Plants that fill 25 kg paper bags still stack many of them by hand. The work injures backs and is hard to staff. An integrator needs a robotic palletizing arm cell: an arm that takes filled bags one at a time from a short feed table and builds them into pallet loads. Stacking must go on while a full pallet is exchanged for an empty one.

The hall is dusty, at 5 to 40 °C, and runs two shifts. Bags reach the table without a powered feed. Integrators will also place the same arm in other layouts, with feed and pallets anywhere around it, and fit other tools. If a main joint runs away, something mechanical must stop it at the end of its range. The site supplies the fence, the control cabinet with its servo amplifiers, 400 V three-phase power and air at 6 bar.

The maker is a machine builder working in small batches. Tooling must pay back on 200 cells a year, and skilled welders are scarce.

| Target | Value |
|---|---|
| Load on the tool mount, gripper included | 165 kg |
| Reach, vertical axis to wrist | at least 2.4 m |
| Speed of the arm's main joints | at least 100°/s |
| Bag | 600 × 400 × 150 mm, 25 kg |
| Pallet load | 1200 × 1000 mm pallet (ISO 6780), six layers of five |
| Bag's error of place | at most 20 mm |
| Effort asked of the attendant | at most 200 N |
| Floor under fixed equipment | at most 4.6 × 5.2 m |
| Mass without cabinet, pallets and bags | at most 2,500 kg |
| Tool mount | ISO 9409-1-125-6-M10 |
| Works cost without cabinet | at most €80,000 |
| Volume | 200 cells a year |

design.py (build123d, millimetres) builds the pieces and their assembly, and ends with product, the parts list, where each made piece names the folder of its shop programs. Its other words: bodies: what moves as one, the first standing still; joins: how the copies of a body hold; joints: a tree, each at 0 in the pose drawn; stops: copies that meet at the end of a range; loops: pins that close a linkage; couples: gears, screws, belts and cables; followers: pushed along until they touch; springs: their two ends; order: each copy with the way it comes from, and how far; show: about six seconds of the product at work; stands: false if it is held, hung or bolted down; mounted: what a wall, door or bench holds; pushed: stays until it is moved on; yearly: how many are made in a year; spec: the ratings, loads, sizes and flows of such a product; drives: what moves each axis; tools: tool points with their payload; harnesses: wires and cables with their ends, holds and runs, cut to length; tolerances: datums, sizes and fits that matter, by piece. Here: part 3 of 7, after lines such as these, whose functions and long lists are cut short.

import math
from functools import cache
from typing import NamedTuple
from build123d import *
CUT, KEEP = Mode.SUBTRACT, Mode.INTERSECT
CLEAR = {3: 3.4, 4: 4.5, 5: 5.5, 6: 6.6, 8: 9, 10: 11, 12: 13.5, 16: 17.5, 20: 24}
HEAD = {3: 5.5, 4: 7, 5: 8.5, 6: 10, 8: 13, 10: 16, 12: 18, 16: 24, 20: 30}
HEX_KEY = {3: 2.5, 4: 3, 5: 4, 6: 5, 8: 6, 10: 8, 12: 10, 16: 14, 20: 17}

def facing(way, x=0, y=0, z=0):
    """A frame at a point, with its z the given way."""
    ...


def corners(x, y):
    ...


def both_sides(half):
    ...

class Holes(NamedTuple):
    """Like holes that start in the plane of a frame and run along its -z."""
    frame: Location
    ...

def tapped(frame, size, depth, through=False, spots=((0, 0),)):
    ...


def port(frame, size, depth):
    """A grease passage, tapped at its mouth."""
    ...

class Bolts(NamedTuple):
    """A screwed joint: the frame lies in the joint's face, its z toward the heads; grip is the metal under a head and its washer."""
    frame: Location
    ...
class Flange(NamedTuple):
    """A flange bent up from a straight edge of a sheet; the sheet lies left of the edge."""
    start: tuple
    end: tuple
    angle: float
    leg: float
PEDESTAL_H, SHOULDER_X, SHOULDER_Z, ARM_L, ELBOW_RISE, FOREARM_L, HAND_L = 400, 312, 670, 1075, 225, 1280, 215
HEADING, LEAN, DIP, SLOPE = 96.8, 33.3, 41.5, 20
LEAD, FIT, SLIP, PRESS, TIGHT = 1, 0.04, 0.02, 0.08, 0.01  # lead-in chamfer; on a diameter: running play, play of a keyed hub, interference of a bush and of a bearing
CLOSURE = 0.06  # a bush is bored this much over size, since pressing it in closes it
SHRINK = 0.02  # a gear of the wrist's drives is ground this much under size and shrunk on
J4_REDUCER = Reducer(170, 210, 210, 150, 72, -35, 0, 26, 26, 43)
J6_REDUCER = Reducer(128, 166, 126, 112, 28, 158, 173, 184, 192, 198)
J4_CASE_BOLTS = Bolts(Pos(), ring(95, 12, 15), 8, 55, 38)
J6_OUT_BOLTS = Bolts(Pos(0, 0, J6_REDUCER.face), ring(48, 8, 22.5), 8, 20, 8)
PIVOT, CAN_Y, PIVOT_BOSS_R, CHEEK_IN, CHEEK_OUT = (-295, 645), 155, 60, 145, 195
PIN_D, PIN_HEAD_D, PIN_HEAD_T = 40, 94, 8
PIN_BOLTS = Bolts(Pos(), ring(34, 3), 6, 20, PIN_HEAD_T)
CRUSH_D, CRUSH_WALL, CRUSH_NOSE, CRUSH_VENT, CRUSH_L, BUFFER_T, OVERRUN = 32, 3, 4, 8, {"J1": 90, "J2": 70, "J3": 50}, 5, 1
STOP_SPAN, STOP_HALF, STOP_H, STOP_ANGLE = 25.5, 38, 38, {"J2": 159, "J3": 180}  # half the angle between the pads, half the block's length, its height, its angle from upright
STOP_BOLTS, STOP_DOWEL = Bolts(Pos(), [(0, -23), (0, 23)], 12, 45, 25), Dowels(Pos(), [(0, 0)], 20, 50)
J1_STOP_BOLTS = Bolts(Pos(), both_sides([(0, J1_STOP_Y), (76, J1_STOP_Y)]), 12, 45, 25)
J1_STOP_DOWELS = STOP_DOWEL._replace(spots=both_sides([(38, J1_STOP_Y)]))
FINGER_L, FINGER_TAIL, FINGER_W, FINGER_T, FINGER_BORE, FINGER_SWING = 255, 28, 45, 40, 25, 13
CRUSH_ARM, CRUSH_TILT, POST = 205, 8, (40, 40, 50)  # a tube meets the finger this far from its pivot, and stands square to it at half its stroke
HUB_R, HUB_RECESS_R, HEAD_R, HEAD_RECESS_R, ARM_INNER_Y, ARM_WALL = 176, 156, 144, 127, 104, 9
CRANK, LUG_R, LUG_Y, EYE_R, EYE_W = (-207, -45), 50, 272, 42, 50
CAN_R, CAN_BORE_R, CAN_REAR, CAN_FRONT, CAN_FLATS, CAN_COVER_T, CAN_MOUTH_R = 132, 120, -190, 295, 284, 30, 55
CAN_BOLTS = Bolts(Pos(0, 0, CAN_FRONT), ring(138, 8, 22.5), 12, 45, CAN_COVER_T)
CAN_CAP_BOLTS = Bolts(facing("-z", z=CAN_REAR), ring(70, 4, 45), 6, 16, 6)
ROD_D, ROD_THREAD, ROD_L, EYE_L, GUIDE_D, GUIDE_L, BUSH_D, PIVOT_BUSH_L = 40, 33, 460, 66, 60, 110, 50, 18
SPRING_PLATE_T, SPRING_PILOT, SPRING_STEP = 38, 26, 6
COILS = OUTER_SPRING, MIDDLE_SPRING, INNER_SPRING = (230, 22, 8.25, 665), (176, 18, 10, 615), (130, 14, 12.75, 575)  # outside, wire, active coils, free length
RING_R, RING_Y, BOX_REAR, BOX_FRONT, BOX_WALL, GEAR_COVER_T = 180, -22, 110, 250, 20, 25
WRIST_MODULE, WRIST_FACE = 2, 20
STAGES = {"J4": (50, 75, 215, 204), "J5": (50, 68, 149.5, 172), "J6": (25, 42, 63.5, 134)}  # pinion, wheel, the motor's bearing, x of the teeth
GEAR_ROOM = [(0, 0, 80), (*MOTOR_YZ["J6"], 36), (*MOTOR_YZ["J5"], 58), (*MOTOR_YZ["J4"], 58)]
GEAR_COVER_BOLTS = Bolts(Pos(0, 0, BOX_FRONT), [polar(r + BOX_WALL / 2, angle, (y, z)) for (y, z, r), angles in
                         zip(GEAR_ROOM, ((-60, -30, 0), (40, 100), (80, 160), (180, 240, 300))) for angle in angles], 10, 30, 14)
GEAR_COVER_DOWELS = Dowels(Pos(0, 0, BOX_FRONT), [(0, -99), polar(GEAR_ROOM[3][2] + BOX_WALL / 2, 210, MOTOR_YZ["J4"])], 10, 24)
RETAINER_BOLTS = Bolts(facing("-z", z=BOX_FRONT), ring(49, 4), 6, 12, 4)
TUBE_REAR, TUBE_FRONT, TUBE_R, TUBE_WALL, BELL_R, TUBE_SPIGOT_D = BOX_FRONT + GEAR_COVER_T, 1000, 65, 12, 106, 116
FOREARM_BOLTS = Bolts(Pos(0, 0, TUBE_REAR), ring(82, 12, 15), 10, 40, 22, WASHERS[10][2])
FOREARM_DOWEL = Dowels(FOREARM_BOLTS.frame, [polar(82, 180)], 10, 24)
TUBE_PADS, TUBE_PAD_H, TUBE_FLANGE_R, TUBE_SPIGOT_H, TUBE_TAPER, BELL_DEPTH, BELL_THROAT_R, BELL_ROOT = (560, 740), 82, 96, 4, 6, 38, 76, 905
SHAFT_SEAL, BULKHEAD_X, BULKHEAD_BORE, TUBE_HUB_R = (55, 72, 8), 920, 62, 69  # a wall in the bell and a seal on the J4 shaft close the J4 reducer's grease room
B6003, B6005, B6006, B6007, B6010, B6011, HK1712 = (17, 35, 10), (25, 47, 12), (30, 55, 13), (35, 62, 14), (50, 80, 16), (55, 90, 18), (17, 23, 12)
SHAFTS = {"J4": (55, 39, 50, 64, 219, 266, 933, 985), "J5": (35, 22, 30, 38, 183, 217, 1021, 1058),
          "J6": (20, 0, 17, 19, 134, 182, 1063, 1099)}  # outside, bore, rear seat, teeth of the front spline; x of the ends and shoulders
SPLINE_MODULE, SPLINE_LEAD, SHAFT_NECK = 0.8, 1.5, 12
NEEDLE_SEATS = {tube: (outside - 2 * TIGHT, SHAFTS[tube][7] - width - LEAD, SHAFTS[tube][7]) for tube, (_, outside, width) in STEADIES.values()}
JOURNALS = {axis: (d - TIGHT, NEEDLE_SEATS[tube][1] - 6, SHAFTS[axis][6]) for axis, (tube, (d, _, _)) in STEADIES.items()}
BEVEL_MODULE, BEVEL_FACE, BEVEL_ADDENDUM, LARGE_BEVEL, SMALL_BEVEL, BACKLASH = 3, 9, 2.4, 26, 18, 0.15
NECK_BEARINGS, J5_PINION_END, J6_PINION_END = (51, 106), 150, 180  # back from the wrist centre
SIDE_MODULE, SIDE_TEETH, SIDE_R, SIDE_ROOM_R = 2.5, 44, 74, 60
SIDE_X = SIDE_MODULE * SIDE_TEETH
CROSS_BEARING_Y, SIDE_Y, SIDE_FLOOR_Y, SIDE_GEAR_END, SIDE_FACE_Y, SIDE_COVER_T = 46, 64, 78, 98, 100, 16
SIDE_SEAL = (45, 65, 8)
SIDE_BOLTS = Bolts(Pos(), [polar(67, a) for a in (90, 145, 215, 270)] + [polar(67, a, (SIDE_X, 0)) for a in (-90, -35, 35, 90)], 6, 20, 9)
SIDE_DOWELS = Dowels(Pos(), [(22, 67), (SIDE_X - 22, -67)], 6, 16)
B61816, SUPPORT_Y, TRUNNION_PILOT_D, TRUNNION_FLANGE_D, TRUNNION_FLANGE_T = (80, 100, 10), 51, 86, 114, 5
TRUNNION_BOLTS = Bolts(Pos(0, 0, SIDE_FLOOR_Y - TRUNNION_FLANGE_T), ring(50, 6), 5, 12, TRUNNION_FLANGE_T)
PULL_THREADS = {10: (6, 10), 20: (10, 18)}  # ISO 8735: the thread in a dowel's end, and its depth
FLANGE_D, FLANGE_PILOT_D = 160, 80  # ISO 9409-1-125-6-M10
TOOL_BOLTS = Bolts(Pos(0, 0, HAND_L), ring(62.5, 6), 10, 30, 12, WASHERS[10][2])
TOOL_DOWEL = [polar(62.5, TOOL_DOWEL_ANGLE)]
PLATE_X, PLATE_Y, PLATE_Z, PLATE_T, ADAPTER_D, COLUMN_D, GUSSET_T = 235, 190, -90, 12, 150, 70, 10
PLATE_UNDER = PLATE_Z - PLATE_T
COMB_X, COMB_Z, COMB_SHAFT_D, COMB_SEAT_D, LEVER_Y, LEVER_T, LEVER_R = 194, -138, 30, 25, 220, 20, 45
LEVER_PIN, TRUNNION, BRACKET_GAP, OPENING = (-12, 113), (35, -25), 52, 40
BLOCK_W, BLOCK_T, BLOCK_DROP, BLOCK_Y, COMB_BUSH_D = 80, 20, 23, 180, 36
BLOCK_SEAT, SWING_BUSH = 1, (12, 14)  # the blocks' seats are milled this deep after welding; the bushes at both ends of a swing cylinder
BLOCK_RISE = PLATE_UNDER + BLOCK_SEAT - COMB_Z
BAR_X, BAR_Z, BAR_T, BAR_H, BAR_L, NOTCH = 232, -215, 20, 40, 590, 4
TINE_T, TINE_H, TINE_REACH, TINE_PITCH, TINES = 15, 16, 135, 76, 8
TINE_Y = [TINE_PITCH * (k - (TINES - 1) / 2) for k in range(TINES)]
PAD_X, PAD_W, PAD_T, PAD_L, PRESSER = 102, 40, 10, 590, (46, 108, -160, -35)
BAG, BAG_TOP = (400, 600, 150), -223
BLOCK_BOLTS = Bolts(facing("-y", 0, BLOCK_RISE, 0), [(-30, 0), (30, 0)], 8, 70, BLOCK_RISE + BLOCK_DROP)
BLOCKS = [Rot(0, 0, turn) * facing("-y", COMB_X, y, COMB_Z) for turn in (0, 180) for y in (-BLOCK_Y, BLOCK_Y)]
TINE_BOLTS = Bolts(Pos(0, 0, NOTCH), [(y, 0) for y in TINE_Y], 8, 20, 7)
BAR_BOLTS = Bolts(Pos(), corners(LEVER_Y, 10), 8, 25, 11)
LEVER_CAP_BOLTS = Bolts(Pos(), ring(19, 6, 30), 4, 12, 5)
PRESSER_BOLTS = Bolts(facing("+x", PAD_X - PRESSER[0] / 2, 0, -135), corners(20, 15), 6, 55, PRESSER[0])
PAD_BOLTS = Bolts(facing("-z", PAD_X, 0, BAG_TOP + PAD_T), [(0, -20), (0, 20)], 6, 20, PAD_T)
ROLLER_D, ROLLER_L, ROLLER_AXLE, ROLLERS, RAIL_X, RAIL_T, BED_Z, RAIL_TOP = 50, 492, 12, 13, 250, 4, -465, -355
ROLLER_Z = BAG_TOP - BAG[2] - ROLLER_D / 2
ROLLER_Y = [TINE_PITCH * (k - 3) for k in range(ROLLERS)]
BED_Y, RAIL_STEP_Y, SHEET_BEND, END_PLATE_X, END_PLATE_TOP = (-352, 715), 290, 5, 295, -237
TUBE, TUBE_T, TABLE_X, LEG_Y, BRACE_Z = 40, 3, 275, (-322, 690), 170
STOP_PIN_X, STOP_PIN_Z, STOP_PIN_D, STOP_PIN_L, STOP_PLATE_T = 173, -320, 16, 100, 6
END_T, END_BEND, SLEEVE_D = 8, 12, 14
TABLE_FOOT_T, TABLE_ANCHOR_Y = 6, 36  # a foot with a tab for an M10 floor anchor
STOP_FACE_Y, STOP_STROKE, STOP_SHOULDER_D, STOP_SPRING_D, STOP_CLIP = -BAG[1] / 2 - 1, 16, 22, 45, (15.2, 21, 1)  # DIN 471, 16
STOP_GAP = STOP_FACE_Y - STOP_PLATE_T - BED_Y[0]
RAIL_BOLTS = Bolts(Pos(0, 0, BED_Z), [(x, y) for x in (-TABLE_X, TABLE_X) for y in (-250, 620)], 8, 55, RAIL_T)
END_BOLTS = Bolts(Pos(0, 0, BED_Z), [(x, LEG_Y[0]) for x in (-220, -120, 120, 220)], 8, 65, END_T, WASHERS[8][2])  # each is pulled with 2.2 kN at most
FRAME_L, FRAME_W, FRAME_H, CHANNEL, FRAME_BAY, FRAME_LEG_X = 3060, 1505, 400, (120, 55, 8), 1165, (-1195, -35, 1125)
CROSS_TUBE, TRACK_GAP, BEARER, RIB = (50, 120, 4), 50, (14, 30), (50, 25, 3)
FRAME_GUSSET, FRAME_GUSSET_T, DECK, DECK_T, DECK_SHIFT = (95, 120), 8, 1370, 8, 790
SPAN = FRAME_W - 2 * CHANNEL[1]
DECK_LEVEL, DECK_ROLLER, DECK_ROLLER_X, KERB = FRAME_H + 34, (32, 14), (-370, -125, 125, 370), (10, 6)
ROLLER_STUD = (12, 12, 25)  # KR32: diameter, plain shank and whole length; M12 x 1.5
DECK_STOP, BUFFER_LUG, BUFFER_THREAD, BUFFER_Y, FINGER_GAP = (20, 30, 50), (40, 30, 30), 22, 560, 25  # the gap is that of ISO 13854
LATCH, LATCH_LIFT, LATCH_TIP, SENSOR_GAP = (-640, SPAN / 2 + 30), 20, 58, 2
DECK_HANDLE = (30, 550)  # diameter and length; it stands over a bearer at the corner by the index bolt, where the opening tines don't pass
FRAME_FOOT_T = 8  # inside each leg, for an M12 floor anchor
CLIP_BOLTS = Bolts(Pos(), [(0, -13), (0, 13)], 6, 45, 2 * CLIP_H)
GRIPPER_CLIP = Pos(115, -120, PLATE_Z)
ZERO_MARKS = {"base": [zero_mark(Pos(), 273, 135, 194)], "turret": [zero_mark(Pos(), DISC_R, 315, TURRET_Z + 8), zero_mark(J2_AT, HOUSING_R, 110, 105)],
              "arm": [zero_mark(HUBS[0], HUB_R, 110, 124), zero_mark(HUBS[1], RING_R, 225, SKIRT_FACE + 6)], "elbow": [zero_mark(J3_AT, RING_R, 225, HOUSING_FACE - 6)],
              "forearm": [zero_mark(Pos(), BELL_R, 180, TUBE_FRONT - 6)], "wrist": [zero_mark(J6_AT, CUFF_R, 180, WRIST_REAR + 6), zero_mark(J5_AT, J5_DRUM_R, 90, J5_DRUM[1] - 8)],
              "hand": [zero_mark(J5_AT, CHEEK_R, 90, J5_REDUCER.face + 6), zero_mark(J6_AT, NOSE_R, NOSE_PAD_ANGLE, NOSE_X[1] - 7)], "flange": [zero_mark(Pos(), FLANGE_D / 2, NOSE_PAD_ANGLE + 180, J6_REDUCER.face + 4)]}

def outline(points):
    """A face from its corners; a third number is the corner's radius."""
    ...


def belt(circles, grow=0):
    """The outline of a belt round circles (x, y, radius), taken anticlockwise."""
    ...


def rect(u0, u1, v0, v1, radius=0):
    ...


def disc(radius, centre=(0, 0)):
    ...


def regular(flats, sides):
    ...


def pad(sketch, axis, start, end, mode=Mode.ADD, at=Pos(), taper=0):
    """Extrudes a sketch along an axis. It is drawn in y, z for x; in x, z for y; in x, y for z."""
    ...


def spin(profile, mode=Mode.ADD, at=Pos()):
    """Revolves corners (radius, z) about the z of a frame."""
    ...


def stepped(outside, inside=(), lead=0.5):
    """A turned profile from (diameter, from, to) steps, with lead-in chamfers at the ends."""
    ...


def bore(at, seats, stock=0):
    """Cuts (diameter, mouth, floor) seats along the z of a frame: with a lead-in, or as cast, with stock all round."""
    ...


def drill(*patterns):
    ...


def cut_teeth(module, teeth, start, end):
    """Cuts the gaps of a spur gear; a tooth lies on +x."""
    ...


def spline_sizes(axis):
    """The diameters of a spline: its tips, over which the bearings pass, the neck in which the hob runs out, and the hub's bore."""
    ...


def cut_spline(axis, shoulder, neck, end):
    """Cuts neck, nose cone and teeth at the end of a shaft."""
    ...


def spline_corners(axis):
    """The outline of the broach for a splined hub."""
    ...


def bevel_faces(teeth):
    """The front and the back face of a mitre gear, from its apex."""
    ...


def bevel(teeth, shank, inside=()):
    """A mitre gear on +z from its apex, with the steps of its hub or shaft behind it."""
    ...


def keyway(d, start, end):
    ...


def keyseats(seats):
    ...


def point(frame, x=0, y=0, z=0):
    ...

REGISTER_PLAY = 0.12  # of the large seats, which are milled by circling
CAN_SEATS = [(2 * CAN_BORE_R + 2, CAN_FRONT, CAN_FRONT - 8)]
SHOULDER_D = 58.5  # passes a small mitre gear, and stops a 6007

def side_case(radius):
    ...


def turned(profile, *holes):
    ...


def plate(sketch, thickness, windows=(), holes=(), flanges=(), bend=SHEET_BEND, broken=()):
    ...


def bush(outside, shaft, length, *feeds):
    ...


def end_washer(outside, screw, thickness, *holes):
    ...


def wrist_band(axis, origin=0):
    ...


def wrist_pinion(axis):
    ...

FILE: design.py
def make_j4_pinion():
    return wrist_pinion("J4")


def make_j5_pinion():
    return wrist_pinion("J5")


def make_j6_pinion():
    return wrist_pinion("J6")


# Each wheel: its hub, the nose that bears on the next bearing, the bearing that it houses, and x of its key
WHEELS = {"J4": (72, 58, B6006, 236), "J5": (50, 37, B6003, 194), "J6": (36, 25, None, 148)}
WHEEL_CLIPS, WHEEL_COLLAR, WHEEL_NOSE = {"J4": (47, 58, 2), "J5": (29, 37, 1.5)}, 4, 6  # DIN 472, 55 and 35: inside, groove, thickness
WHEEL_END = {"J4": BOX_FRONT, "J5": STAGES["J4"][3], "J6": STAGES["J5"][3]}
SET_SCREW_L = 6


def set_screw_hole(outside, bore_d, z):
    return tapped(facing("-x", -outside / 2, 0, z), 6, (outside - bore_d) / 2 + 1, True)


CLIP_GROOVES = {axis: (d, STAGES[axis][3] - max(thickness, 1.6), STAGES[axis][3]) for axis, (_, d, thickness) in WHEEL_CLIPS.items()}


def wrist_wheel(axis):
    (hub, nose, housed, _), (start, stop), end, seat = WHEELS[axis], wrist_band(axis), WHEEL_END[axis], SHAFTS[axis][2]
    outside, inside = [(WRIST_MODULE * (STAGES[axis][1] + 2), start, stop), (hub, stop, end - WHEEL_NOSE), (nose, end - WHEEL_NOSE, end)], [(seat - SHRINK, start, end)]
    if housed:
        (_, ring_d, width), mouth, groove = housed, start - WHEEL_COLLAR, CLIP_GROOVES[axis]
        outside = [(ring_d + 14, mouth, start)] + outside
        inside = [(ring_d + 0.3, mouth, groove[1]), groove, (ring_d - TIGHT, start, start + width), (seat - SHRINK, start + width, end)]
    with BuildPart() as gear:
        spin(stepped(outside, inside))
        cut_teeth(WRIST_MODULE, STAGES[axis][1], start, stop)
        keyway(seat, start, end)
    return gear.part


def make_j4_wheel():
    return wrist_wheel("J4")


def make_j5_wheel():
    return wrist_wheel("J5")


def make_j6_wheel():
    return wrist_wheel("J6")


SHAFT_KEYS = {axis: [(s[2], WHEELS[axis][3])] for axis, s in SHAFTS.items()}
SEAL_LAND = (SHAFT_SEAL[0] - 0.15, BELL_ROOT, SHAFTS["J4"][6])
LANDS = {"J4": SEAL_LAND, **JOURNALS}  # ground


def drive_shaft(axis):
    outside, hollow, rear, _, start, first, second, end = SHAFTS[axis]
    land, seat = LANDS[axis], NEEDLE_SEATS.get(axis)
    inside = [(hollow, start, seat[1]), seat] if seat else []
    with BuildPart() as shaft:
        spin(stepped([(rear + TIGHT, start, first), (outside, first, land[1]), land, (spline_sizes(axis)[0], second, end)], inside))
        spin([(land[0] / 2 - LEAD, second), (land[0] / 2 + LEAD, second - 4 * LEAD), (land[0] / 2 + LEAD, second)], CUT)
        cut_spline(axis, second, SHAFT_NECK, end)
        keyseats(SHAFT_KEYS[axis])
    return shaft.part


def make_j4_shaft():
    return drive_shaft("J4")


def make_j5_shaft():
    return drive_shaft("J5")


def make_j6_shaft():
    return drive_shaft("J6")


COUPLINGS = {"J5": (44, SHAFTS["J5"][6], FOREARM_L - J5_PINION_END + 18), "J6": (27, SHAFTS["J6"][6], FOREARM_L - J6_PINION_END + 26)}
COUPLING_HOLES = {axis: set_screw_hole(outside, spline_sizes(axis)[2], start + SHAFT_NECK / 2 + 1) for axis, (outside, start, _) in COUPLINGS.items()}  # the screw stands in the shaft's neck


def coupling_profile(axis):
    return stepped([COUPLINGS[axis]], [(spline_sizes(axis)[2], *COUPLINGS[axis][1:])], SPLINE_LEAD + 0.5)


def coupling(axis):
    with BuildPart() as sleeve:
        spin(coupling_profile(axis))
        pad(outline(spline_corners(axis)), "z", *COUPLINGS[axis][1:], CUT)
        drill(COUPLING_HOLES[axis])
    return sleeve.part


def make_j5_coupling():
    return coupling("J5")


def make_j6_coupling():
    return coupling("J6")


CIRCLIP_Z, CIRCLIP = NECK_BEARINGS[1] + B6007[2], (33, 42, 1.5)  # DIN 471, 35
BEVEL_SHOULDERS = {"J5": CIRCLIP_Z + 5, "J6": J5_PINION_END + 2}  # where the splines' necks begin
CROSS_KEY = (B6007[0] - 1, SIDE_FLOOR_Y + 6)


def make_j5_bevel_shaft():
    (front, back), seat = bevel_faces(LARGE_BEVEL), BEVEL_SHOULDERS["J5"]
    with BuildPart() as shaft:
        bevel(LARGE_BEVEL, [(50, back, 50), (42, 50, NECK_BEARINGS[0]), (B6007[0] + TIGHT, NECK_BEARINGS[0], seat), (spline_sizes("J5")[0], seat, J5_PINION_END)],
              [(B6003[1] - TIGHT, front, front + B6003[2]), (20, front + B6003[2], J5_PINION_END - HK1712[2]), (HK1712[1] - 2 * TIGHT, J5_PINION_END - HK1712[2], J5_PINION_END)])
        spin([(CIRCLIP[0] / 2, CIRCLIP_Z), (20, CIRCLIP_Z), (20, CIRCLIP_Z + 1.6), (CIRCLIP[0] / 2, CIRCLIP_Z + 1.6)], CUT)
        cut_spline("J5", seat, SHAFT_NECK, J5_PINION_END)
    return shaft.part


def make_j6_bevel_shaft():
    back, shoulder = bevel_faces(SMALL_BEVEL)[1], bevel_faces(LARGE_BEVEL)[0]
    journal, seat = shoulder + B6003[2], BEVEL_SHOULDERS["J6"]
    with BuildPart() as shaft:
        bevel(SMALL_BEVEL, [(22, back, shoulder), (B6003[0] + TIGHT, shoulder, journal), (B6003[0] - SLIP, journal, seat), (spline_sizes("J6")[0], seat, J6_PINION_END)])
        cut_spline("J6", seat, SHAFT_NECK, J6_PINION_END)
    return shaft.part


def make_cross_shaft():
    hub = CROSS_BEARING_Y + B6007[2]
    with BuildPart() as shaft:
        bevel(SMALL_BEVEL, [(42, bevel_faces(SMALL_BEVEL)[1], CROSS_BEARING_Y), (B6007[0] + TIGHT, CROSS_BEARING_Y, hub - 0.5), (CROSS_KEY[0] + TIGHT, hub - 0.5, SIDE_GEAR_END),
                            (B6005[0] + TIGHT, SIDE_GEAR_END, SIDE_GEAR_END + B6005[2])])
        keyseats([CROSS_KEY])
    return shaft.part


MITRES = {"J5": (LARGE_BEVEL, 25, 46, 58), "J6": (SMALL_BEVEL, 17, 36, 41.5)}  # teeth, bore, hub, end of the hub
MITRE_HOLES = {axis: set_screw_hole(hub, seat, end - 4.5) for axis, (_, seat, hub, end) in MITRES.items()}


def mitre_gear(axis):
    teeth, seat, hub, end = MITRES[axis]
    front, back = bevel_faces(teeth)
    with BuildPart() as gear:
        bevel(teeth, [(hub, back, end)], [(seat - SHRINK, front, end)])
        keyway(seat, front, end)
        drill(MITRE_HOLES[axis])
    return gear.part


def make_j5_mitre_gear():
    return mitre_gear("J5")


def make_j6_mitre_gear():
    return mitre_gear("J6")


SIDE_BAND, SIDE_HUB = (SIDE_FLOOR_Y + 2, SIDE_GEAR_END - 1), CROSS_BEARING_Y + B6007[2]

def make_side_gear():
    with BuildPart() as gear:
        spin(stepped([(SIDE_SEAL[0], SIDE_HUB, SIDE_BAND[0]), (SIDE_MODULE * (SIDE_TEETH + 2), *SIDE_BAND), (40, SIDE_BAND[1], SIDE_GEAR_END)],
                     [(CROSS_KEY[0] - SHRINK, SIDE_HUB, SIDE_GEAR_END)]))
        cut_teeth(SIDE_MODULE, SIDE_TEETH, *SIDE_BAND)
        keyway(CROSS_KEY[0], SIDE_HUB, SIDE_GEAR_END)
    return gear.part


SIDE_TRUNNION_HOLES = TRUNNION_BOLTS.clear(countersunk=True)


def make_side_trunnion():
    nose, shoulder, flange = CROSS_BEARING_Y - 3, SUPPORT_Y + B61816[2], SIDE_FLOOR_Y - TRUNNION_FLANGE_T
    return turned(stepped([(72, nose, SUPPORT_Y), (B61816[0] - SLIP, SUPPORT_Y, shoulder), (TRUNNION_PILOT_D - SLIP, shoulder, flange), (TRUNNION_FLANGE_D, flange, SIDE_FLOOR_Y)],
                          [(SHOULDER_D, nose, CROSS_BEARING_Y), (B6007[1] - TIGHT, CROSS_BEARING_Y, SIDE_Y), (SIDE_SEAL[1], SIDE_Y, SIDE_FLOOR_Y)]), SIDE_TRUNNION_HOLES)


SIDE_POCKET = SIDE_GEAR_END + B6005[2] - SIDE_FACE_Y
SIDE_COVER_SEATS = [(B6005[1] - TIGHT, 0, SIDE_POCKET), (39, SIDE_POCKET, SIDE_POCKET + 2)]
SIDE_COVER_HOLES = SIDE_BOLTS.clear(sunk=SIDE_COVER_T - SIDE_BOLTS.grip)


def make_side_cover():
    with BuildPart() as cover:
        pad(side_case(SIDE_R), "z", 0, SIDE_COVER_T)
        for x in (0, SIDE_X):
            bore(Pos(x, 0), SIDE_COVER_SEATS)
        drill(SIDE_COVER_HOLES, SIDE_DOWELS.upper())
    return cover.part


GEAR_COVER_SEATS = [(B6010[1] - TIGHT, BOX_FRONT, BOX_FRONT + B6010[2]), (72, BOX_FRONT + B6010[2], TUBE_REAR)]
TUBE_SEATS = [(TUBE_SPIGOT_D + REGISTER_PLAY, TUBE_REAR, TUBE_REAR - 4.5)]
GEAR_COVER_HOLES = [GEAR_COVER_BOLTS.clear(sunk=GEAR_COVER_T - GEAR_COVER_BOLTS.grip), FOREARM_BOLTS.taps(), RETAINER_BOLTS.taps(), GEAR_COVER_DOWELS.upper(), FOREARM_DOWEL.lower()]


def make_gear_cover():
    with BuildPart() as cover:
        pad(belt(GEAR_ROOM, BOX_WALL), "z", BOX_FRONT, TUBE_REAR)
        bore(Pos(), GEAR_COVER_SEATS + TUBE_SEATS)
        drill(*GEAR_COVER_HOLES)
    return cover.part


def make_bearing_retainer():
    """It holds the J4 shaft's bearing against its shoulder in the gear cover."""
    return plate(disc(58), RETAINER_BOLTS.grip, [disc(B6010[1] / 2 - 3)] + [disc(CLEAR[6] / 2, spot) for spot in RETAINER_BOLTS.spots])


J4_SEAL = (J4_REDUCER.out_d, 170, 10)
SEAL_RING_HOLES = J4_CASE_BOLTS.clear()._replace(depth=J4_CASE_BOLTS.grip - J4_REDUCER.flange_end)


def make_j4_seal_ring():
    start, end = J4_REDUCER.flange_end, J4_CASE_BOLTS.grip
    return turned(stepped([(208, start, end)], [(J4_SEAL[1], start, start + J4_SEAL[2]), (J4_SEAL[0] + 4, start + J4_SEAL[2], end)]), SEAL_RING_HOLES)


FLANGE_T = HAND_L - J6_REDUCER.face
FLANGE_HOLES = [J6_OUT_BOLTS.clear(sunk=FLANGE_T - J6_OUT_BOLTS.grip)._replace(counterbore=(14, FLANGE_T - J6_OUT_BOLTS.grip)), TOOL_BOLTS.taps(FLANGE_T + 3),
                Holes(TOOL_BOLTS.frame, TOOL_DOWEL, 10, FLANGE_T + 3, reamed=True)]


def make_tool_flange():
    face = J6_REDUCER.face
    return turned(stepped([(FLANGE_D, face - 3, HAND_L)], [(J6_REDUCER.out_d + FIT, face - 3, face), (50, face, HAND_L - 8), (FLANGE_PILOT_D, HAND_L - 8, HAND_L)]), *FLANGE_HOLES, *ZERO_MARKS["flange"])


def make_main_end_washer():
    return end_washer(42, 12, 5)


def make_wrist_end_washer():
    return end_washer(31, 8, 4)


STOP_HOLES = [STOP_BOLTS.clear(sunk=STOP_H - STOP_BOLTS.grip), STOP_DOWEL.lower(STOP_H).moved(Pos(0, 0, STOP_H))]
STOP_ENDS = [Pos(0, side * STOP_HALF, STOP_H / 2) * Rot(0, 0, side * STOP_SPAN) * Rot(-90 * side, 0, 0) for side in (-1, 1)]


def stop_outline():
    return outline([(*point(STOP_ENDS[k], way * (STOP_H / 2 + 1))[:2], 2) for k, way in ((0, -1), (0, 1), (1, 1), (1, -1))])


def make_j2_stop():
    return plate(stop_outline(), STOP_H, holes=STOP_HOLES)


def crush_tube(axis):
    """Its open end is welded on; the hole in its nose vents it, and then takes the pad's nib."""
    length = CRUSH_L[axis]
    return turned(stepped([(CRUSH_D, 0, length)], [(CRUSH_D - 2 * CRUSH_WALL, 0, length - CRUSH_NOSE), (CRUSH_VENT, length - CRUSH_NOSE, length)]))


def make_j1_crush_tube():
    return crush_tube("J1")


def make_j2_crush_tube():
    return crush_tube("J2")


def make_j3_crush_tube():
    return crush_tube("J3")


FINGER_AT = Pos(0, 0, J1_STOP_BOLTS.grip)
FINGER_FLANK = (FINGER_W + CRUSH_D * math.sin(math.radians(CRUSH_TILT))) / 2
J1_STOP_ENDS = [FINGER_AT * Rot(0, 0, side * FINGER_SWING) * Pos(CRUSH_ARM, side * FINGER_FLANK, POST[1] / 2) * Rot(0, 0, side * CRUSH_TILT) * Rot(90 * side, 0, 0) *
                Pos(0, 0, -CRUSH_L["J1"] - BUFFER_T) for side in (1, -1)]
J1_PLATE_HOLES = [J1_STOP_BOLTS.clear(), tapped(FINGER_AT, 20, J1_STOP_BOLTS.grip, True), J1_STOP_DOWELS.lower(J1_STOP_BOLTS.grip).moved(FINGER_AT)]
FINGER_HOLE = Holes(Pos(0, 0, FINGER_T), [(0, 0)], FINGER_BORE, FINGER_T, reamed=True)


def j1_plate_outline():
    return outline(both_sides([(-26, 145, 12), (60, 160, 60), (122, 212, 12), (168, 226, 12), (200, 140, 12)]))


def make_j1_stop_plate():
    return plate(j1_plate_outline(), J1_STOP_BOLTS.grip, holes=J1_PLATE_HOLES, broken=[0, J1_STOP_BOLTS.grip])


def make_j1_stop_post():
    return flat_bar(*POST)


def make_j1_stop():
    return plate(rect(-FINGER_TAIL, FINGER_L, -FINGER_W / 2, FINGER_W / 2), FINGER_T, holes=[FINGER_HOLE])


# ======== Balancer
CAN_SPIGOT, CAN_CAP_R, ROD_TIP, NUT_H = 6, 84, 38, 16.5
SPRING_SEAT, CAN_SPIGOT_D = CAN_FRONT - CAN_SPIGOT, CAN_SEATS[0][0] - 0.1
# Cover and plate are terraced: each step centres one spring by its bore and seats the next, 5 apart all round.
TERRACES = [(outside - 2 * wire - 1, k * SPRING_STEP, (k + 1) * SPRING_STEP) for k, (outside, wire, _, _) in enumerate(COILS)]
COVER_END, GREASE_GROOVE, GUIDE_FEED = SPRING_SEAT - TERRACES[-1][2], (2, 3), -CAN_COVER_T / 2  # the groove: on the diameter, and its width
GUIDE_PORT = port(Rot(0, 0, -45) * facing("+x", CAN_FLATS / 2, 0, CAN_FRONT + CAN_COVER_T + GUIDE_FEED), 10, (CAN_FLATS - GUIDE_D) / 2 + 1)
GUIDE_HOLE = Holes(Rot(0, 0, -45) * facing("+x", GUIDE_D / 2 + PRESS, 0, GUIDE_FEED), [(0, 0)], 6, (GUIDE_D - ROD_D) / 2 + 1)


def grease_groove(shaft, middle):
    return shaft + GREASE_GROOVE[0], middle - GREASE_GROOVE[1] / 2, middle + GREASE_GROOVE[1] / 2


def greased_bore(shaft, start, end, *feeds):
    steps = []
    for feed in feeds:
        groove = grease_groove(shaft, feed)
        steps += [(shaft + CLOSURE, start, groove[1]), groove]
        start = groove[2]
    return steps + [(shaft + CLOSURE, start, end)]


def make_balancer_cover():
    with BuildPart() as cover:
        pad(regular(CAN_FLATS, 8), "z", CAN_FRONT, CAN_FRONT + CAN_COVER_T)
        spin(stepped([(CAN_SPIGOT_D, SPRING_SEAT, CAN_FRONT + 2)], lead=LEAD))
        spin(stepped(TERRACES, lead=0), at=facing("-z", z=SPRING_SEAT))
        bore(Pos(), [(GUIDE_D, CAN_FRONT + CAN_COVER_T, COVER_END)])
        drill(CAN_BOLTS.clear(), GUIDE_PORT)
    return cover.part


CAN_CAP_HOLES = CAN_CAP_BOLTS._replace(frame=Pos()).clear(countersunk=True)


def make_balancer_cap():
    return plate(disc(CAN_CAP_R), CAN_CAP_BOLTS.grip, holes=[CAN_CAP_HOLES])


def make_rod_guide():
    return turned(stepped([(GUIDE_D - 1, -GUIDE_L, -36), (GUIDE_D + PRESS, -36, 0), (74, 0, 4)], greased_bore(ROD_D, -GUIDE_L, 4, GUIDE_FEED)), GUIDE_HOLE)


ROD_TAIL, RELIEF = SPRING_PLATE_T + NUT_H + 3, (30, 4)


def make_balancer_rod():
    """Along z from its front shoulder; M33 x 2 at both ends."""
    neck, width = RELIEF
    return turned(stepped([(ROD_THREAD, -ROD_L - ROD_TAIL, -ROD_L - width), (neck, -ROD_L - width, -ROD_L), (ROD_D - FIT, -ROD_L, 0), (neck, 0, width), (ROD_THREAD, width, ROD_TIP)], lead=1.5))


EYE_HOLE, EYE_SEATS = tapped(facing("-x", -EYE_L), ROD_THREAD, EYE_L - 15, True), [(BUSH_D, EYE_W / 2, -EYE_W / 2)]


def eye_outline():
    return outline([(-EYE_L, -25, 3), (-15, -EYE_R, 40), (EYE_R, -EYE_R, EYE_R - 1), (EYE_R, EYE_R, EYE_R - 1), (-15, EYE_R, 40), (-EYE_L, 25, 3)])


def make_rod_eye():
    with BuildPart() as eye:
        pad(eye_outline(), "z", -EYE_W / 2, EYE_W / 2)
        bore(Pos(), EYE_SEATS)
        drill(EYE_HOLE)
    return eye.part


SPRING_PLATE_HOLE = tapped(Pos(), ROD_THREAD, SPRING_PLATE_T, True)


def make_spring_plate():
    """It is screwed up to the rod's shoulder, and a thin nut locks it."""
    steps = [(d, start - SPRING_PILOT, end - SPRING_PILOT) for d, start, end in TERRACES]
    return turned(stepped([(OUTER_SPRING[0], -SPRING_PLATE_T, -SPRING_PILOT), *steps[:-1], (*steps[-1][:2], 0)], [(ROD_THREAD, -SPRING_PLATE_T, 0)], LEAD))


EYE_FEED = 9  # the eye's bush has a groove this far to either side of its middle, so that it goes in either way round
EYE_GROOVES = (EYE_W / 2 - EYE_FEED, EYE_W / 2 + EYE_FEED)


def make_eye_bush():
    return bush(BUSH_D, PIN_D, EYE_W, *EYE_GROOVES)


def make_pivot_bush():
    return bush(BUSH_D, PIN_D, PIVOT_BUSH_L, PIVOT_BUSH_L / 2)


PIN_HOLES = PIN_BOLTS.clear(countersunk=True)
PIVOT_PIN_L = CHEEK_OUT - CHEEK_IN + 2 + PIVOT_BUSH_L
PIVOT_PIN, ROD_PIN = (PIVOT_PIN_L, PIVOT_PIN_L - PIVOT_BUSH_L / 2), (LUG_Y - ARM_INNER_Y - 1, LUG_Y - CAN_Y - EYE_FEED)  # from the head: the tip, and the bush's groove


def pin_holes(feed):
    """The screws' holes, and the grease way from a nipple in the head to the bush's groove."""
    way = port(Pos(0, 0, PIN_HEAD_T), 10, PIN_HEAD_T + feed + 2)._replace(through=False)
    return [PIN_HOLES, way, Holes(facing("+x", PIN_D / 2, 0, -feed), [(0, 0)], 3, PIN_D / 2)]


def flanged_pin(length, feed):
    """Its shank is induction-hardened and ground."""
    return turned(stepped([(PIN_D - FIT, -length, 0), (PIN_HEAD_D, 0, PIN_HEAD_T)], lead=LEAD), *pin_holes(feed) if feed else ())


def make_pivot_pin():
    return flanged_pin(*PIVOT_PIN)


def make_rod_pin():
    return flanged_pin(*ROD_PIN)


def coil(sizes):
    outside, wire, _, _ = sizes
    fitted = SPRING_FITTED - 2 * SPRING_STEP * COILS.index(sizes)
    return turned(stepped([(outside, 0, fitted)], [(outside - 2 * wire, 0, fitted)], 0))


def make_outer_spring():
    return coil(OUTER_SPRING)


def make_middle_spring():
    """Wound left-handed, so that it can't catch in the other two."""
    return coil(MIDDLE_SPRING)


def make_inner_spring():
    return coil(INNER_SPRING)


# ======== Gripper
TURNS = [Rot(0, 0, 0), Rot(0, 0, 180)]
BRACKET_X, BRACKET_T, HANGER_X = (-40, 80), 10, PAD_X - PRESSER[0] / 2
VALVE_AT, VALVE = facing("-z", 0, 0, PLATE_UNDER), (76, 84, 40)
VALVE_BOLTS = Bolts(Pos(), [(-44, 20), (44, -20)], 5, 12, 4)
SENSOR_AT, SENSOR_W, SENSOR_BOLTS = facing("-z", -140, 110, PLATE_UNDER), 20, Bolts(Pos(), [(0, -14), (0, 14)], 5, 12, 4)
GRIPPER_HOLES = [*[tapped(Pos(block.position.X, block.position.Y, PLATE_Z), 8, PLATE_T, True, BLOCK_BOLTS.spots) for block in BLOCKS],
                 VALVE_BOLTS.taps(PLATE_T).moved(VALVE_AT), SENSOR_BOLTS.taps(PLATE_T).moved(SENSOR_AT), CLIP_BOLTS.taps(PLATE_T).moved(GRIPPER_CLIP)]
BLOCK_SEAT_CORNER, BLOCK_SEAT_R = (COMB_X - BLOCK_W / 2 - 4, BLOCK_Y - BLOCK_T / 2 - 4), 10


def gripper_outline():
    tab = -LEVER_Y - BRACKET_GAP / 2 - BRACKET_T
    half = [(-PLATE_X, -PLATE_Y, 4), (BRACKET_X[0], -PLATE_Y, 4), (BRACKET_X[0], tab), (BRACKET_X[1], tab), (BRACKET_X[1], -PLATE_Y, 4), (PLATE_X, -PLATE_Y, 4)]
    return outline(half + [(-x, -y, *r) for x, y, *r in half])


def make_gripper_plate():
    windows = [rect(HANGER_X - 0.5, 162, -56, 56, 1).moved(turn) for turn in TURNS] + [disc(6, spot) for spot in TOOL_BOLTS.spots]
    windows += [rect(12, 52, 85, 150, 16).moved(turn) for turn in TURNS] + [rect(12, 52, -150, -85, 16)]  # for the hoses
    blank = plate(gripper_outline(), PLATE_T, windows, [holes.moved(Pos(0, 0, -PLATE_UNDER)) for holes in GRIPPER_HOLES], broken=[0, PLATE_T])
    with BuildPart() as top:
        add(blank)
        for x, y in corners(*BLOCK_SEAT_CORNER):
            pad(rect(x, 2 * x, y, 2 * y, BLOCK_SEAT_R), "z", 0, BLOCK_SEAT, CUT)
    return top.part


ADAPTER_BOLTS = TOOL_BOLTS._replace(frame=facing("-z"))
ADAPTER_HOLES = [ADAPTER_BOLTS.clear(), Holes(facing("-z", z=-TOOL_BOLTS.grip), TOOL_DOWEL, 10, TOOL_BOLTS.grip, reamed=True)]


def make_gripper_adapter():
    return turned(stepped([(ADAPTER_D, -TOOL_BOLTS.grip, 0), (FLANGE_PILOT_D - FIT, 0, 5)], [(45, -TOOL_BOLTS.grip, 5)]), *ADAPTER_HOLES)


COLUMN_L, COLUMN_WALL = -PLATE_Z - TOOL_BOLTS.grip, 10


def make_gripper_column():
    return plate(disc(COLUMN_D / 2), COLUMN_L, [disc(COLUMN_D / 2 - COLUMN_WALL)])


def make_gripper_gusset():
    return plate(outline([(COLUMN_D / 2, 0), (165, 0), (165, 6), (72, COLUMN_L), (COLUMN_D / 2, COLUMN_L)]), GUSSET_T)


TRUNNION_HOLE = Holes(Pos(0, 0, BRACKET_T), [TRUNNION], SWING_BUSH[1], BRACKET_T, reamed=True)


def make_cylinder_bracket():
    (start, end), top = BRACKET_X, TRUNNION[1] + 22
    return plate(outline([(start, PLATE_Z), (end, PLATE_Z), (end - 18, top, 12), (20, top, 12), (start, PLATE_Z + 16)]), BRACKET_T, holes=[TRUNNION_HOLE])


HANGER_AT = facing("+x", HANGER_X - GUSSET_T)
HANGER_HOLES = PRESSER_BOLTS.taps(GUSSET_T).moved(HANGER_AT.inverse())


def make_presser_hanger():
    return plate(rect(-45, 45, PRESSER[2] - 2, PLATE_UNDER), GUSSET_T, holes=[HANGER_HOLES])


BLOCK_SEATS = [(COMB_BUSH_D, BLOCK_T / 2, -BLOCK_T / 2)]


def block_outline():
    return rect(-BLOCK_W / 2, BLOCK_W / 2, -BLOCK_DROP, BLOCK_RISE)


def make_bearing_block():
    with BuildPart() as block:
        pad(block_outline(), "z", -BLOCK_T / 2, BLOCK_T / 2)
        bore(Pos(), BLOCK_SEATS)
        drill(BLOCK_BOLTS.clear())
    return block.part


def make_comb_bush():
    end = LEVER_Y - LEVER_T / 2 - BLOCK_Y - 0.3
    return turned(stepped([(COMB_BUSH_D + PRESS, -BLOCK_T / 2, BLOCK_T / 2), (44, BLOCK_T / 2, end)],
                          [(COMB_SHAFT_D + CLOSURE + FIT, -BLOCK_T / 2, BLOCK_T / 2), (COMB_SHAFT_D + 1, BLOCK_T / 2, end)]))


COMB_END = LEVER_Y + LEVER_T / 2
COMB_KEYS = [(COMB_SEAT_D, side * (LEVER_Y - 0.25)) for side in (-1, 1)]
COMB_ENDS = [facing("+z", z=COMB_END), facing("-z", z=-COMB_END)]
COMB_SHAFT_HOLES = [tapped(end * Pos(0, 0, -0.5), 10, 24) for end in COMB_ENDS]


def make_comb_shaft():
    shoulder, end = COMB_END - LEVER_T, COMB_END - 0.5
    with BuildPart() as shaft:
        spin(stepped([(COMB_SEAT_D, -end, -shoulder), (COMB_SHAFT_D - FIT, -shoulder, shoulder), (COMB_SEAT_D, shoulder, end)]))
        keyseats(COMB_KEYS)
        drill(*COMB_SHAFT_HOLES)
    return shaft.part


LEVER_CAP_HOLES = LEVER_CAP_BOLTS.clear(countersunk=True)
LEVER_CAP_TAPS = LEVER_CAP_BOLTS.taps(LEVER_T).moved(Pos(0, 0, LEVER_T / 2))


def make_lever_cap():
    return end_washer(50, 10, LEVER_CAP_BOLTS.grip, LEVER_CAP_HOLES)


BAR_FACE, BAR_LOW, BAR_HIGH = BAR_X - COMB_X, BAR_Z - BAR_H / 2 - COMB_Z, BAR_Z + BAR_H / 2 - COMB_Z
BAR_AT = Plane((BAR_FACE, BAR_Z - COMB_Z, 0), (0, 0, -1), (1, 0, 0)).location
LEVER_HOLES = [BAR_BOLTS.taps()._replace(spots=[(0, -10), (0, 10)]).moved(BAR_AT), Holes(Pos(0, 0, LEVER_T / 2), [LEVER_PIN], SWING_BUSH[1], LEVER_T, reamed=True)]
LEVER_SEATS = [(COMB_SEAT_D, LEVER_T / 2, -LEVER_T / 2)]


def lever_outline(long):
    x, y = LEVER_PIN
    crown = [(LEVER_R, 15, 60), (x + 15, y + 18, 14), (x - 16, y + 18, 14), (-LEVER_R, 15, 80)] if long else [(LEVER_R, LEVER_R, 44), (-LEVER_R, LEVER_R, 44)]
    return outline([(BAR_FACE, BAR_LOW), (BAR_FACE, BAR_HIGH + 5), (LEVER_R, -15, 60), *crown, (-LEVER_R, -15, 45), (12, BAR_LOW, 6)])


def lever(long):
    with BuildPart() as arm:
        pad(lever_outline(long), "z", -LEVER_T / 2, LEVER_T / 2)
        bore(Pos(), LEVER_SEATS)
        keyway(COMB_SEAT_D, -LEVER_T / 2, LEVER_T / 2)
        drill(*LEVER_HOLES[:1 + long], LEVER_CAP_TAPS)
    return arm.part


def make_long_lever():
    return lever(True)


def make_short_lever():
    return lever(False)


BAR_HOLES = [TINE_BOLTS.clear(sunk=BAR_T - NOTCH - TINE_BOLTS.grip), BAR_BOLTS.clear(sunk=BAR_T - BAR_BOLTS.grip)]
NOTCH_W = TINE_T + 0.4


def make_comb_bar():
    with BuildPart() as bar:
        pad(rect(-BAR_L / 2, BAR_L / 2, -BAR_H / 2, BAR_H / 2), "z", 0, BAR_T)
        with Locations(*TINE_BOLTS.spots):
            Box(NOTCH_W, BAR_H, 2 * NOTCH, mode=CUT)
        drill(*BAR_HOLES)
    return bar.part


TINE_HOLE = TINE_BOLTS.taps()._replace(spots=[(-TINE_T / 2, 0)]).moved(BAR_AT)


def make_tine():
    back, top, throat = BAR_FACE + NOTCH, BAG_TOP - BAG[2] - COMB_Z, BAG[0] / 2 - COMB_X + 2
    return plate(outline([(back, BAR_HIGH), (back, BAR_LOW - 4), (throat + 22, top - TINE_H, 14), (-TINE_REACH, top - TINE_H, 2), (-TINE_REACH, top - 9, 3), (-70, top), (throat, top, 6),
                          (throat + 8, BAR_LOW - 18, 20), (throat, BAR_LOW - 2, 10), (throat, BAR_HIGH, 8)]), TINE_T, holes=[TINE_HOLE])


PAD_AT = PAD_BOLTS.frame
PAD_HOLES = PAD_BOLTS._replace(frame=Pos()).clear(countersunk=True)


def make_presser_bar():
    return plate(rect(-PAD_W / 2, PAD_W / 2, -PAD_L / 2, PAD_L / 2), PAD_T, holes=[PAD_HOLES])


# ======== Roller table and pallet frames
def box_tube(width, height, wall, length, slope=0, holes=()):
    """A box section along z; its upper end is sawn at a slope about x."""
    with BuildPart() as tube:
        pad(rect(-width / 2, width / 2, -height / 2, height / 2, 1.5 * wall), "z", 0, length + height)
        pad(rect(wall - width / 2, width / 2 - wall, wall - height / 2, height / 2 - wall, wall / 2), "z", 0, length + height, CUT)
        split(bisect_by=Plane(Pos(0, 0, length) * Rot(slope, 0, 0)), keep=Keep.BOTTOM)
        if holes:
            drill(*holes)
    return tube.part


TABLE_TUBE, RUNG_L, STRINGER_L = (TUBE, TUBE, TUBE_T), 2 * TABLE_X - TUBE, BED_Y[1] - BED_Y[0]
STRINGER_HOLES = Holes(facing("-y", y=-TUBE / 2), [(0, y - BED_Y[0]) for _, y in RAIL_BOLTS.spots[:2]], SLEEVE_D, TUBE)
RUNG_HOLES = Holes(facing("-y", y=-TUBE / 2), [(0, RUNG_L / 2 + x) for x, _ in END_BOLTS.spots], SLEEVE_D, TUBE)


def make_short_leg():
    return box_tube(*TABLE_TUBE, LEG_TOPS[0].Z - TABLE_FOOT_T, SLOPE)


def make_long_leg():
    return box_tube(*TABLE_TUBE, LEG_TOPS[1].Z - TABLE_FOOT_T, SLOPE)


def make_table_foot():
    half, tip = TUBE / 2, TABLE_ANCHOR_Y + 15
    return plate(outline([(-half, -half, 4), (half, -half, 4), (half, tip, 19), (-half, tip, 19)]), TABLE_FOOT_T, [disc(CLEAR[10] / 2, (0, TABLE_ANCHOR_Y))])


def make_table_stringer():
    return box_tube(*TABLE_TUBE, STRINGER_L, holes=[STRINGER_HOLES])


def make_table_rung():
    return box_tube(*TABLE_TUBE, RUNG_L)


def make_end_rung():
    return box_tube(*TABLE_TUBE, RUNG_L, holes=[RUNG_HOLES])


def make_table_brace():
    return box_tube(*TABLE_TUBE, BRACE_L)


def make_table_sleeve():
    """Welded through a tube, so that a screw doesn't crush it."""
    return plate(disc(SLEEVE_D / 2), TUBE, [disc(CLEAR[8] / 2)])


FOLD_LOW, FOLD_HIGH, RAIL_START = BED_Z + RAIL_T + SHEET_BEND, RAIL_TOP - RAIL_T - SHEET_BEND, BED_Y[0] + 1
RAILS = {side: Plane((side * RAIL_X, 0, 0), (0, side, 0), (side, 0, 0)).location for side in (-1, 1)}
RAIL_FLANGES = {side: [Flange(*[(side * y, FOLD_LOW) for y in (RAIL_START, BED_Y[1])][::side], 90, 32),
                       Flange(*[(side * y, FOLD_HIGH) for y in (BED_Y[1], RAIL_STEP_Y)][::side], 90, 32)] for side in RAILS}
RAIL_HOLES = {side: RAIL_BOLTS.clear()._replace(spots=[spot for spot in RAIL_BOLTS.spots if spot[0] * side > 0]).moved(RAILS[side].inverse()) for side in RAILS}


def rail_web(side):
    """A side rail; it is notched between the rollers, where the tines pass."""
    crest, notch = ROLLER_Z + 18, ROLLER_Z - 36
    edge = [corner for y in TINE_Y[:-1] for corner in ((y - 18, crest, 18), (y - 18, notch, 12), (y + 18, notch, 12), (y + 18, crest, 18))]
    edge += [(TINE_Y[-1] - 18, crest, 18), (TINE_Y[-1] - 18, notch, 12), (RAIL_STEP_Y, notch, 12), (RAIL_STEP_Y, FOLD_HIGH), (BED_Y[1], FOLD_HIGH)]
    web = [(side * y, *rest) for y, *rest in [(RAIL_START, FOLD_LOW), (RAIL_START, crest), *edge, (BED_Y[1], FOLD_LOW)]]
    return outline(web)


def rail(side):
    return plate(rail_web(side), RAIL_T, [disc(ROLLER_AXLE / 2 + 0.15, (side * y, ROLLER_Z + 0.15)) for y in ROLLER_Y], [RAIL_HOLES[side]], RAIL_FLANGES[side], broken=[0, RAIL_T])


def make_left_rail():
    return rail(-1)


def make_right_rail():
    return rail(1)


END_AT = Plane((0, BED_Y[0] - END_T, 0), (-1, 0, 0), (0, 1, 0)).location
END_FOLD = BED_Z + END_T + END_BEND
END_FLANGES = [Flange((5 - RAIL_X, END_FOLD), (RAIL_X - 5, END_FOLD), 90, 45)]
END_HOLES = END_BOLTS.clear().moved(END_AT.inverse())
STOP_PINS = [(-STOP_PIN_X, STOP_PIN_Z), (STOP_PIN_X, STOP_PIN_Z)]


def end_face():
    return outline([(-END_PLATE_X, END_FOLD), (END_PLATE_X, END_FOLD), (END_PLATE_X, END_PLATE_TOP, 3), (-END_PLATE_X, END_PLATE_TOP, 3)])


def make_end_plate():
    return plate(end_face(), END_T, [disc(STOP_PIN_D / 2 + 0.2, spot) for spot in STOP_PINS], [END_HOLES], END_FLANGES, END_BEND, broken=[0, END_T])


def stop_face():
    return rect(-240, 240, STOP_PIN_Z - 50, STOP_PIN_Z + 55, 4)


def make_stop_plate():
    return plate(stop_face(), STOP_PLATE_T, broken=[0, STOP_PLATE_T])


STOP_GROOVE = (STOP_CLIP[0], STOP_GAP + END_T, STOP_GAP + END_T + 1.1)

def make_stop_pin():
    shoulder = STOP_GAP - STOP_STROKE
    return turned(stepped([(STOP_SHOULDER_D, 0, shoulder), (STOP_PIN_D, shoulder, STOP_GROOVE[1]), STOP_GROOVE, (STOP_PIN_D, STOP_GROOVE[2], STOP_PIN_L)]))


def channel(length, mitre, holes=()):
    """A channel along z with its back on y = 0; mitred ends grow toward the flanges' tips."""
    width, height, wall = CHANNEL
    with BuildPart() as beam:
        pad(outline([(0, 0), (0, length), (height, length + height * mitre), (height, -height * mitre)]), "x", -width / 2, width / 2)
        pad(rect(wall - width / 2, width / 2 - wall, wall, height), "z", -height, length + height, CUT)
        if holes:
            drill(*holes)
    return beam.part


BEAM_L, FRAME_LEG_H, TRACK_L = FRAME_L - 2 * CHANNEL[1], FRAME_H - CHANNEL[0], FRAME_BAY - CROSS_TUBE[0]
TRACK_Y, BEARER_L = SPAN / 2 - TRACK_GAP - CROSS_TUBE[0] / 2, DECK - 40
RIB_L, KERB_L, KERB_Y = 2 * TRACK_Y + DECK_ROLLER[1] + 2, 2 * FRAME_BAY + 30, TRACK_Y - (DECK_ROLLER[1] + KERB[0]) / 2 - 1
RIB_X = [280 * k for k in range(-2, 3)]
BEARER_HOLES = Holes(facing("-x", -BEARER[0] / 2, FRAME_H + (DECK_ROLLER[0] + BEARER[1]) / 2 - DECK_LEVEL, BEARER_L / 2), [(0, x) for x in DECK_ROLLER_X], ROLLER_STUD[0], BEARER[0], reamed=True)
INDEX_HOLES = Holes(facing("-x", -CHANNEL[0] / 2, LATCH[1] - SPAN / 2, BEAM_L / 2), both_sides([(0, LATCH[0] + way * DECK_SHIFT) for way in (-1, 1)]), 12, CHANNEL[2])
LATCH_HOLE, BUFFER_HOLE = tapped(Pos(*LATCH, DECK_T), 16, DECK_T, True), tapped(Pos(0, 0, BUFFER_LUG[2]), BUFFER_THREAD, BUFFER_LUG[2], True)
BUFFER_NOSE, BUFFER_BODY = (DECK - BEARER_L) / 2 + FINGER_GAP, (-70, 25)  # from the lug's face
SENSOR_DROP = FRAME_H - (DECK_LEVEL + DECK_T - LATCH_TIP - SENSOR_GAP - SENSOR_W / 2)
SENSOR_SEATS = [facing("+y", SENSOR_DROP - CHANNEL[0] / 2, CHANNEL[2], BEAM_L / 2 + way * (LATCH[0] + DECK_SHIFT)) * Rot(0, 0, 90) for way in (-1, 1)]
FRAME_SIDE_HOLES = [INDEX_HOLES, *[SENSOR_BOLTS.taps(CHANNEL[2]).moved(seat) for seat in SENSOR_SEATS]]


def flat_bar(width, height, length, holes=()):
    return plate(rect(-width / 2, width / 2, -height / 2, height / 2), length, holes=holes)


def make_frame_side():
    return channel(BEAM_L, True, FRAME_SIDE_HOLES)


def make_frame_end():
    return channel(SPAN, True)


def make_frame_leg():
    return channel(FRAME_LEG_H, False)


def make_frame_cross():
    return box_tube(*CROSS_TUBE, SPAN)


def make_frame_track():
    """Its welds to the cross members are ground flush for the rollers."""
    return box_tube(*CROSS_TUBE, TRACK_L)


def make_frame_gusset():
    wide, deep = FRAME_GUSSET
    return plate(outline([(0, 0), (0, -deep), (10, -deep), (wide, -10), (wide, 0)]), FRAME_GUSSET_T)


def make_frame_foot():
    width, height, wall = CHANNEL
    return plate(rect(wall - width / 2, width / 2 - wall, wall, height, 3), FRAME_FOOT_T, [disc(CLEAR[12] / 2, (0, (wall + height) / 2))])


def make_track_kerb():
    return flat_bar(*KERB, KERB_L)


def make_deck_stop():
    return flat_bar(*DECK_STOP)


def make_buffer_lug():
    return flat_bar(*BUFFER_LUG, [BUFFER_HOLE])


def deck_outline():
    half, (x, y) = DECK / 2, LATCH
    ear = [(x + 25, half, 6), (x + 25, y + 22, 20), (x - 25, y + 22, 20), (x - 25, half, 6)]
    return outline([(-half, -half, 4), (half, -half, 4), (half, half, 4), *ear, (-half, half, 4)])


def make_deck():
    return plate(deck_outline(), DECK_T, holes=[LATCH_HOLE], broken=[0, DECK_T])


def make_deck_bearer():
    return flat_bar(*BEARER, BEARER_L, [BEARER_HOLES])


def make_deck_rib():
    return box_tube(*RIB, RIB_L)


def make_deck_handle():
    d, length = DECK_HANDLE
    return turned(stepped([(d, 0, length)], lead=2))


# ======== Bought parts
def make_screw(size, length):
    """ISO 4762."""
    with BuildPart() as screw:
        spin(stepped([(size, -length, 0), (HEAD[size], 0, size)], lead=size / 12))
        pad(regular(HEX_KEY[size], 6), "z", 0.45 * size, size, CUT)
    return screw.part


def make_countersunk_screw(size=6, length=20):
    """ISO 10642."""
    with BuildPart() as screw:
        spin([(0, -length), (size / 2, -length), (size / 2, -0.62 * size), (1.12 * size, 0), (0, 0)])
        pad(regular(size - 2, 6), "z", -0.44 * size, 0, CUT)
    return screw.part


def make_set_screw():
    with BuildPart() as screw:
        spin(stepped([(6, -SET_SCREW_L, 0)], lead=0.6))
        pad(regular(3, 6), "z", -3, 0, CUT)
    return screw.part


def make_nut(size, flats, height):
    return plate(regular(flats, 6), height, [disc(size / 2)])


def make_lock_nut():
    """ISO 7040, M8."""
    return hex_fitting(13, 6.8, [(12, 1, 9.2)], [(8, 0, 9.2)])


def hex_fitting(flats, height, steps, inside=()):
    with BuildPart() as fitting:
        pad(regular(flats, 6), "z", 0, height)
        spin(stepped(steps, lead=0.3))
        for d, start, end in inside:
            pad(disc(d / 2), "z", start, end, CUT)
    return fitting.part


def make_pull_dowel(d, length):
    """ISO 8735."""
    return turned(stepped([(d + TIGHT, 0, length)]), tapped(Pos(0, 0, length), *PULL_THREADS[d]))


DIAMOND_PLAY = 0.05  # with lands a fifth of its diameter wide, a diamond pin takes 0.12 of error in the distance of two holes
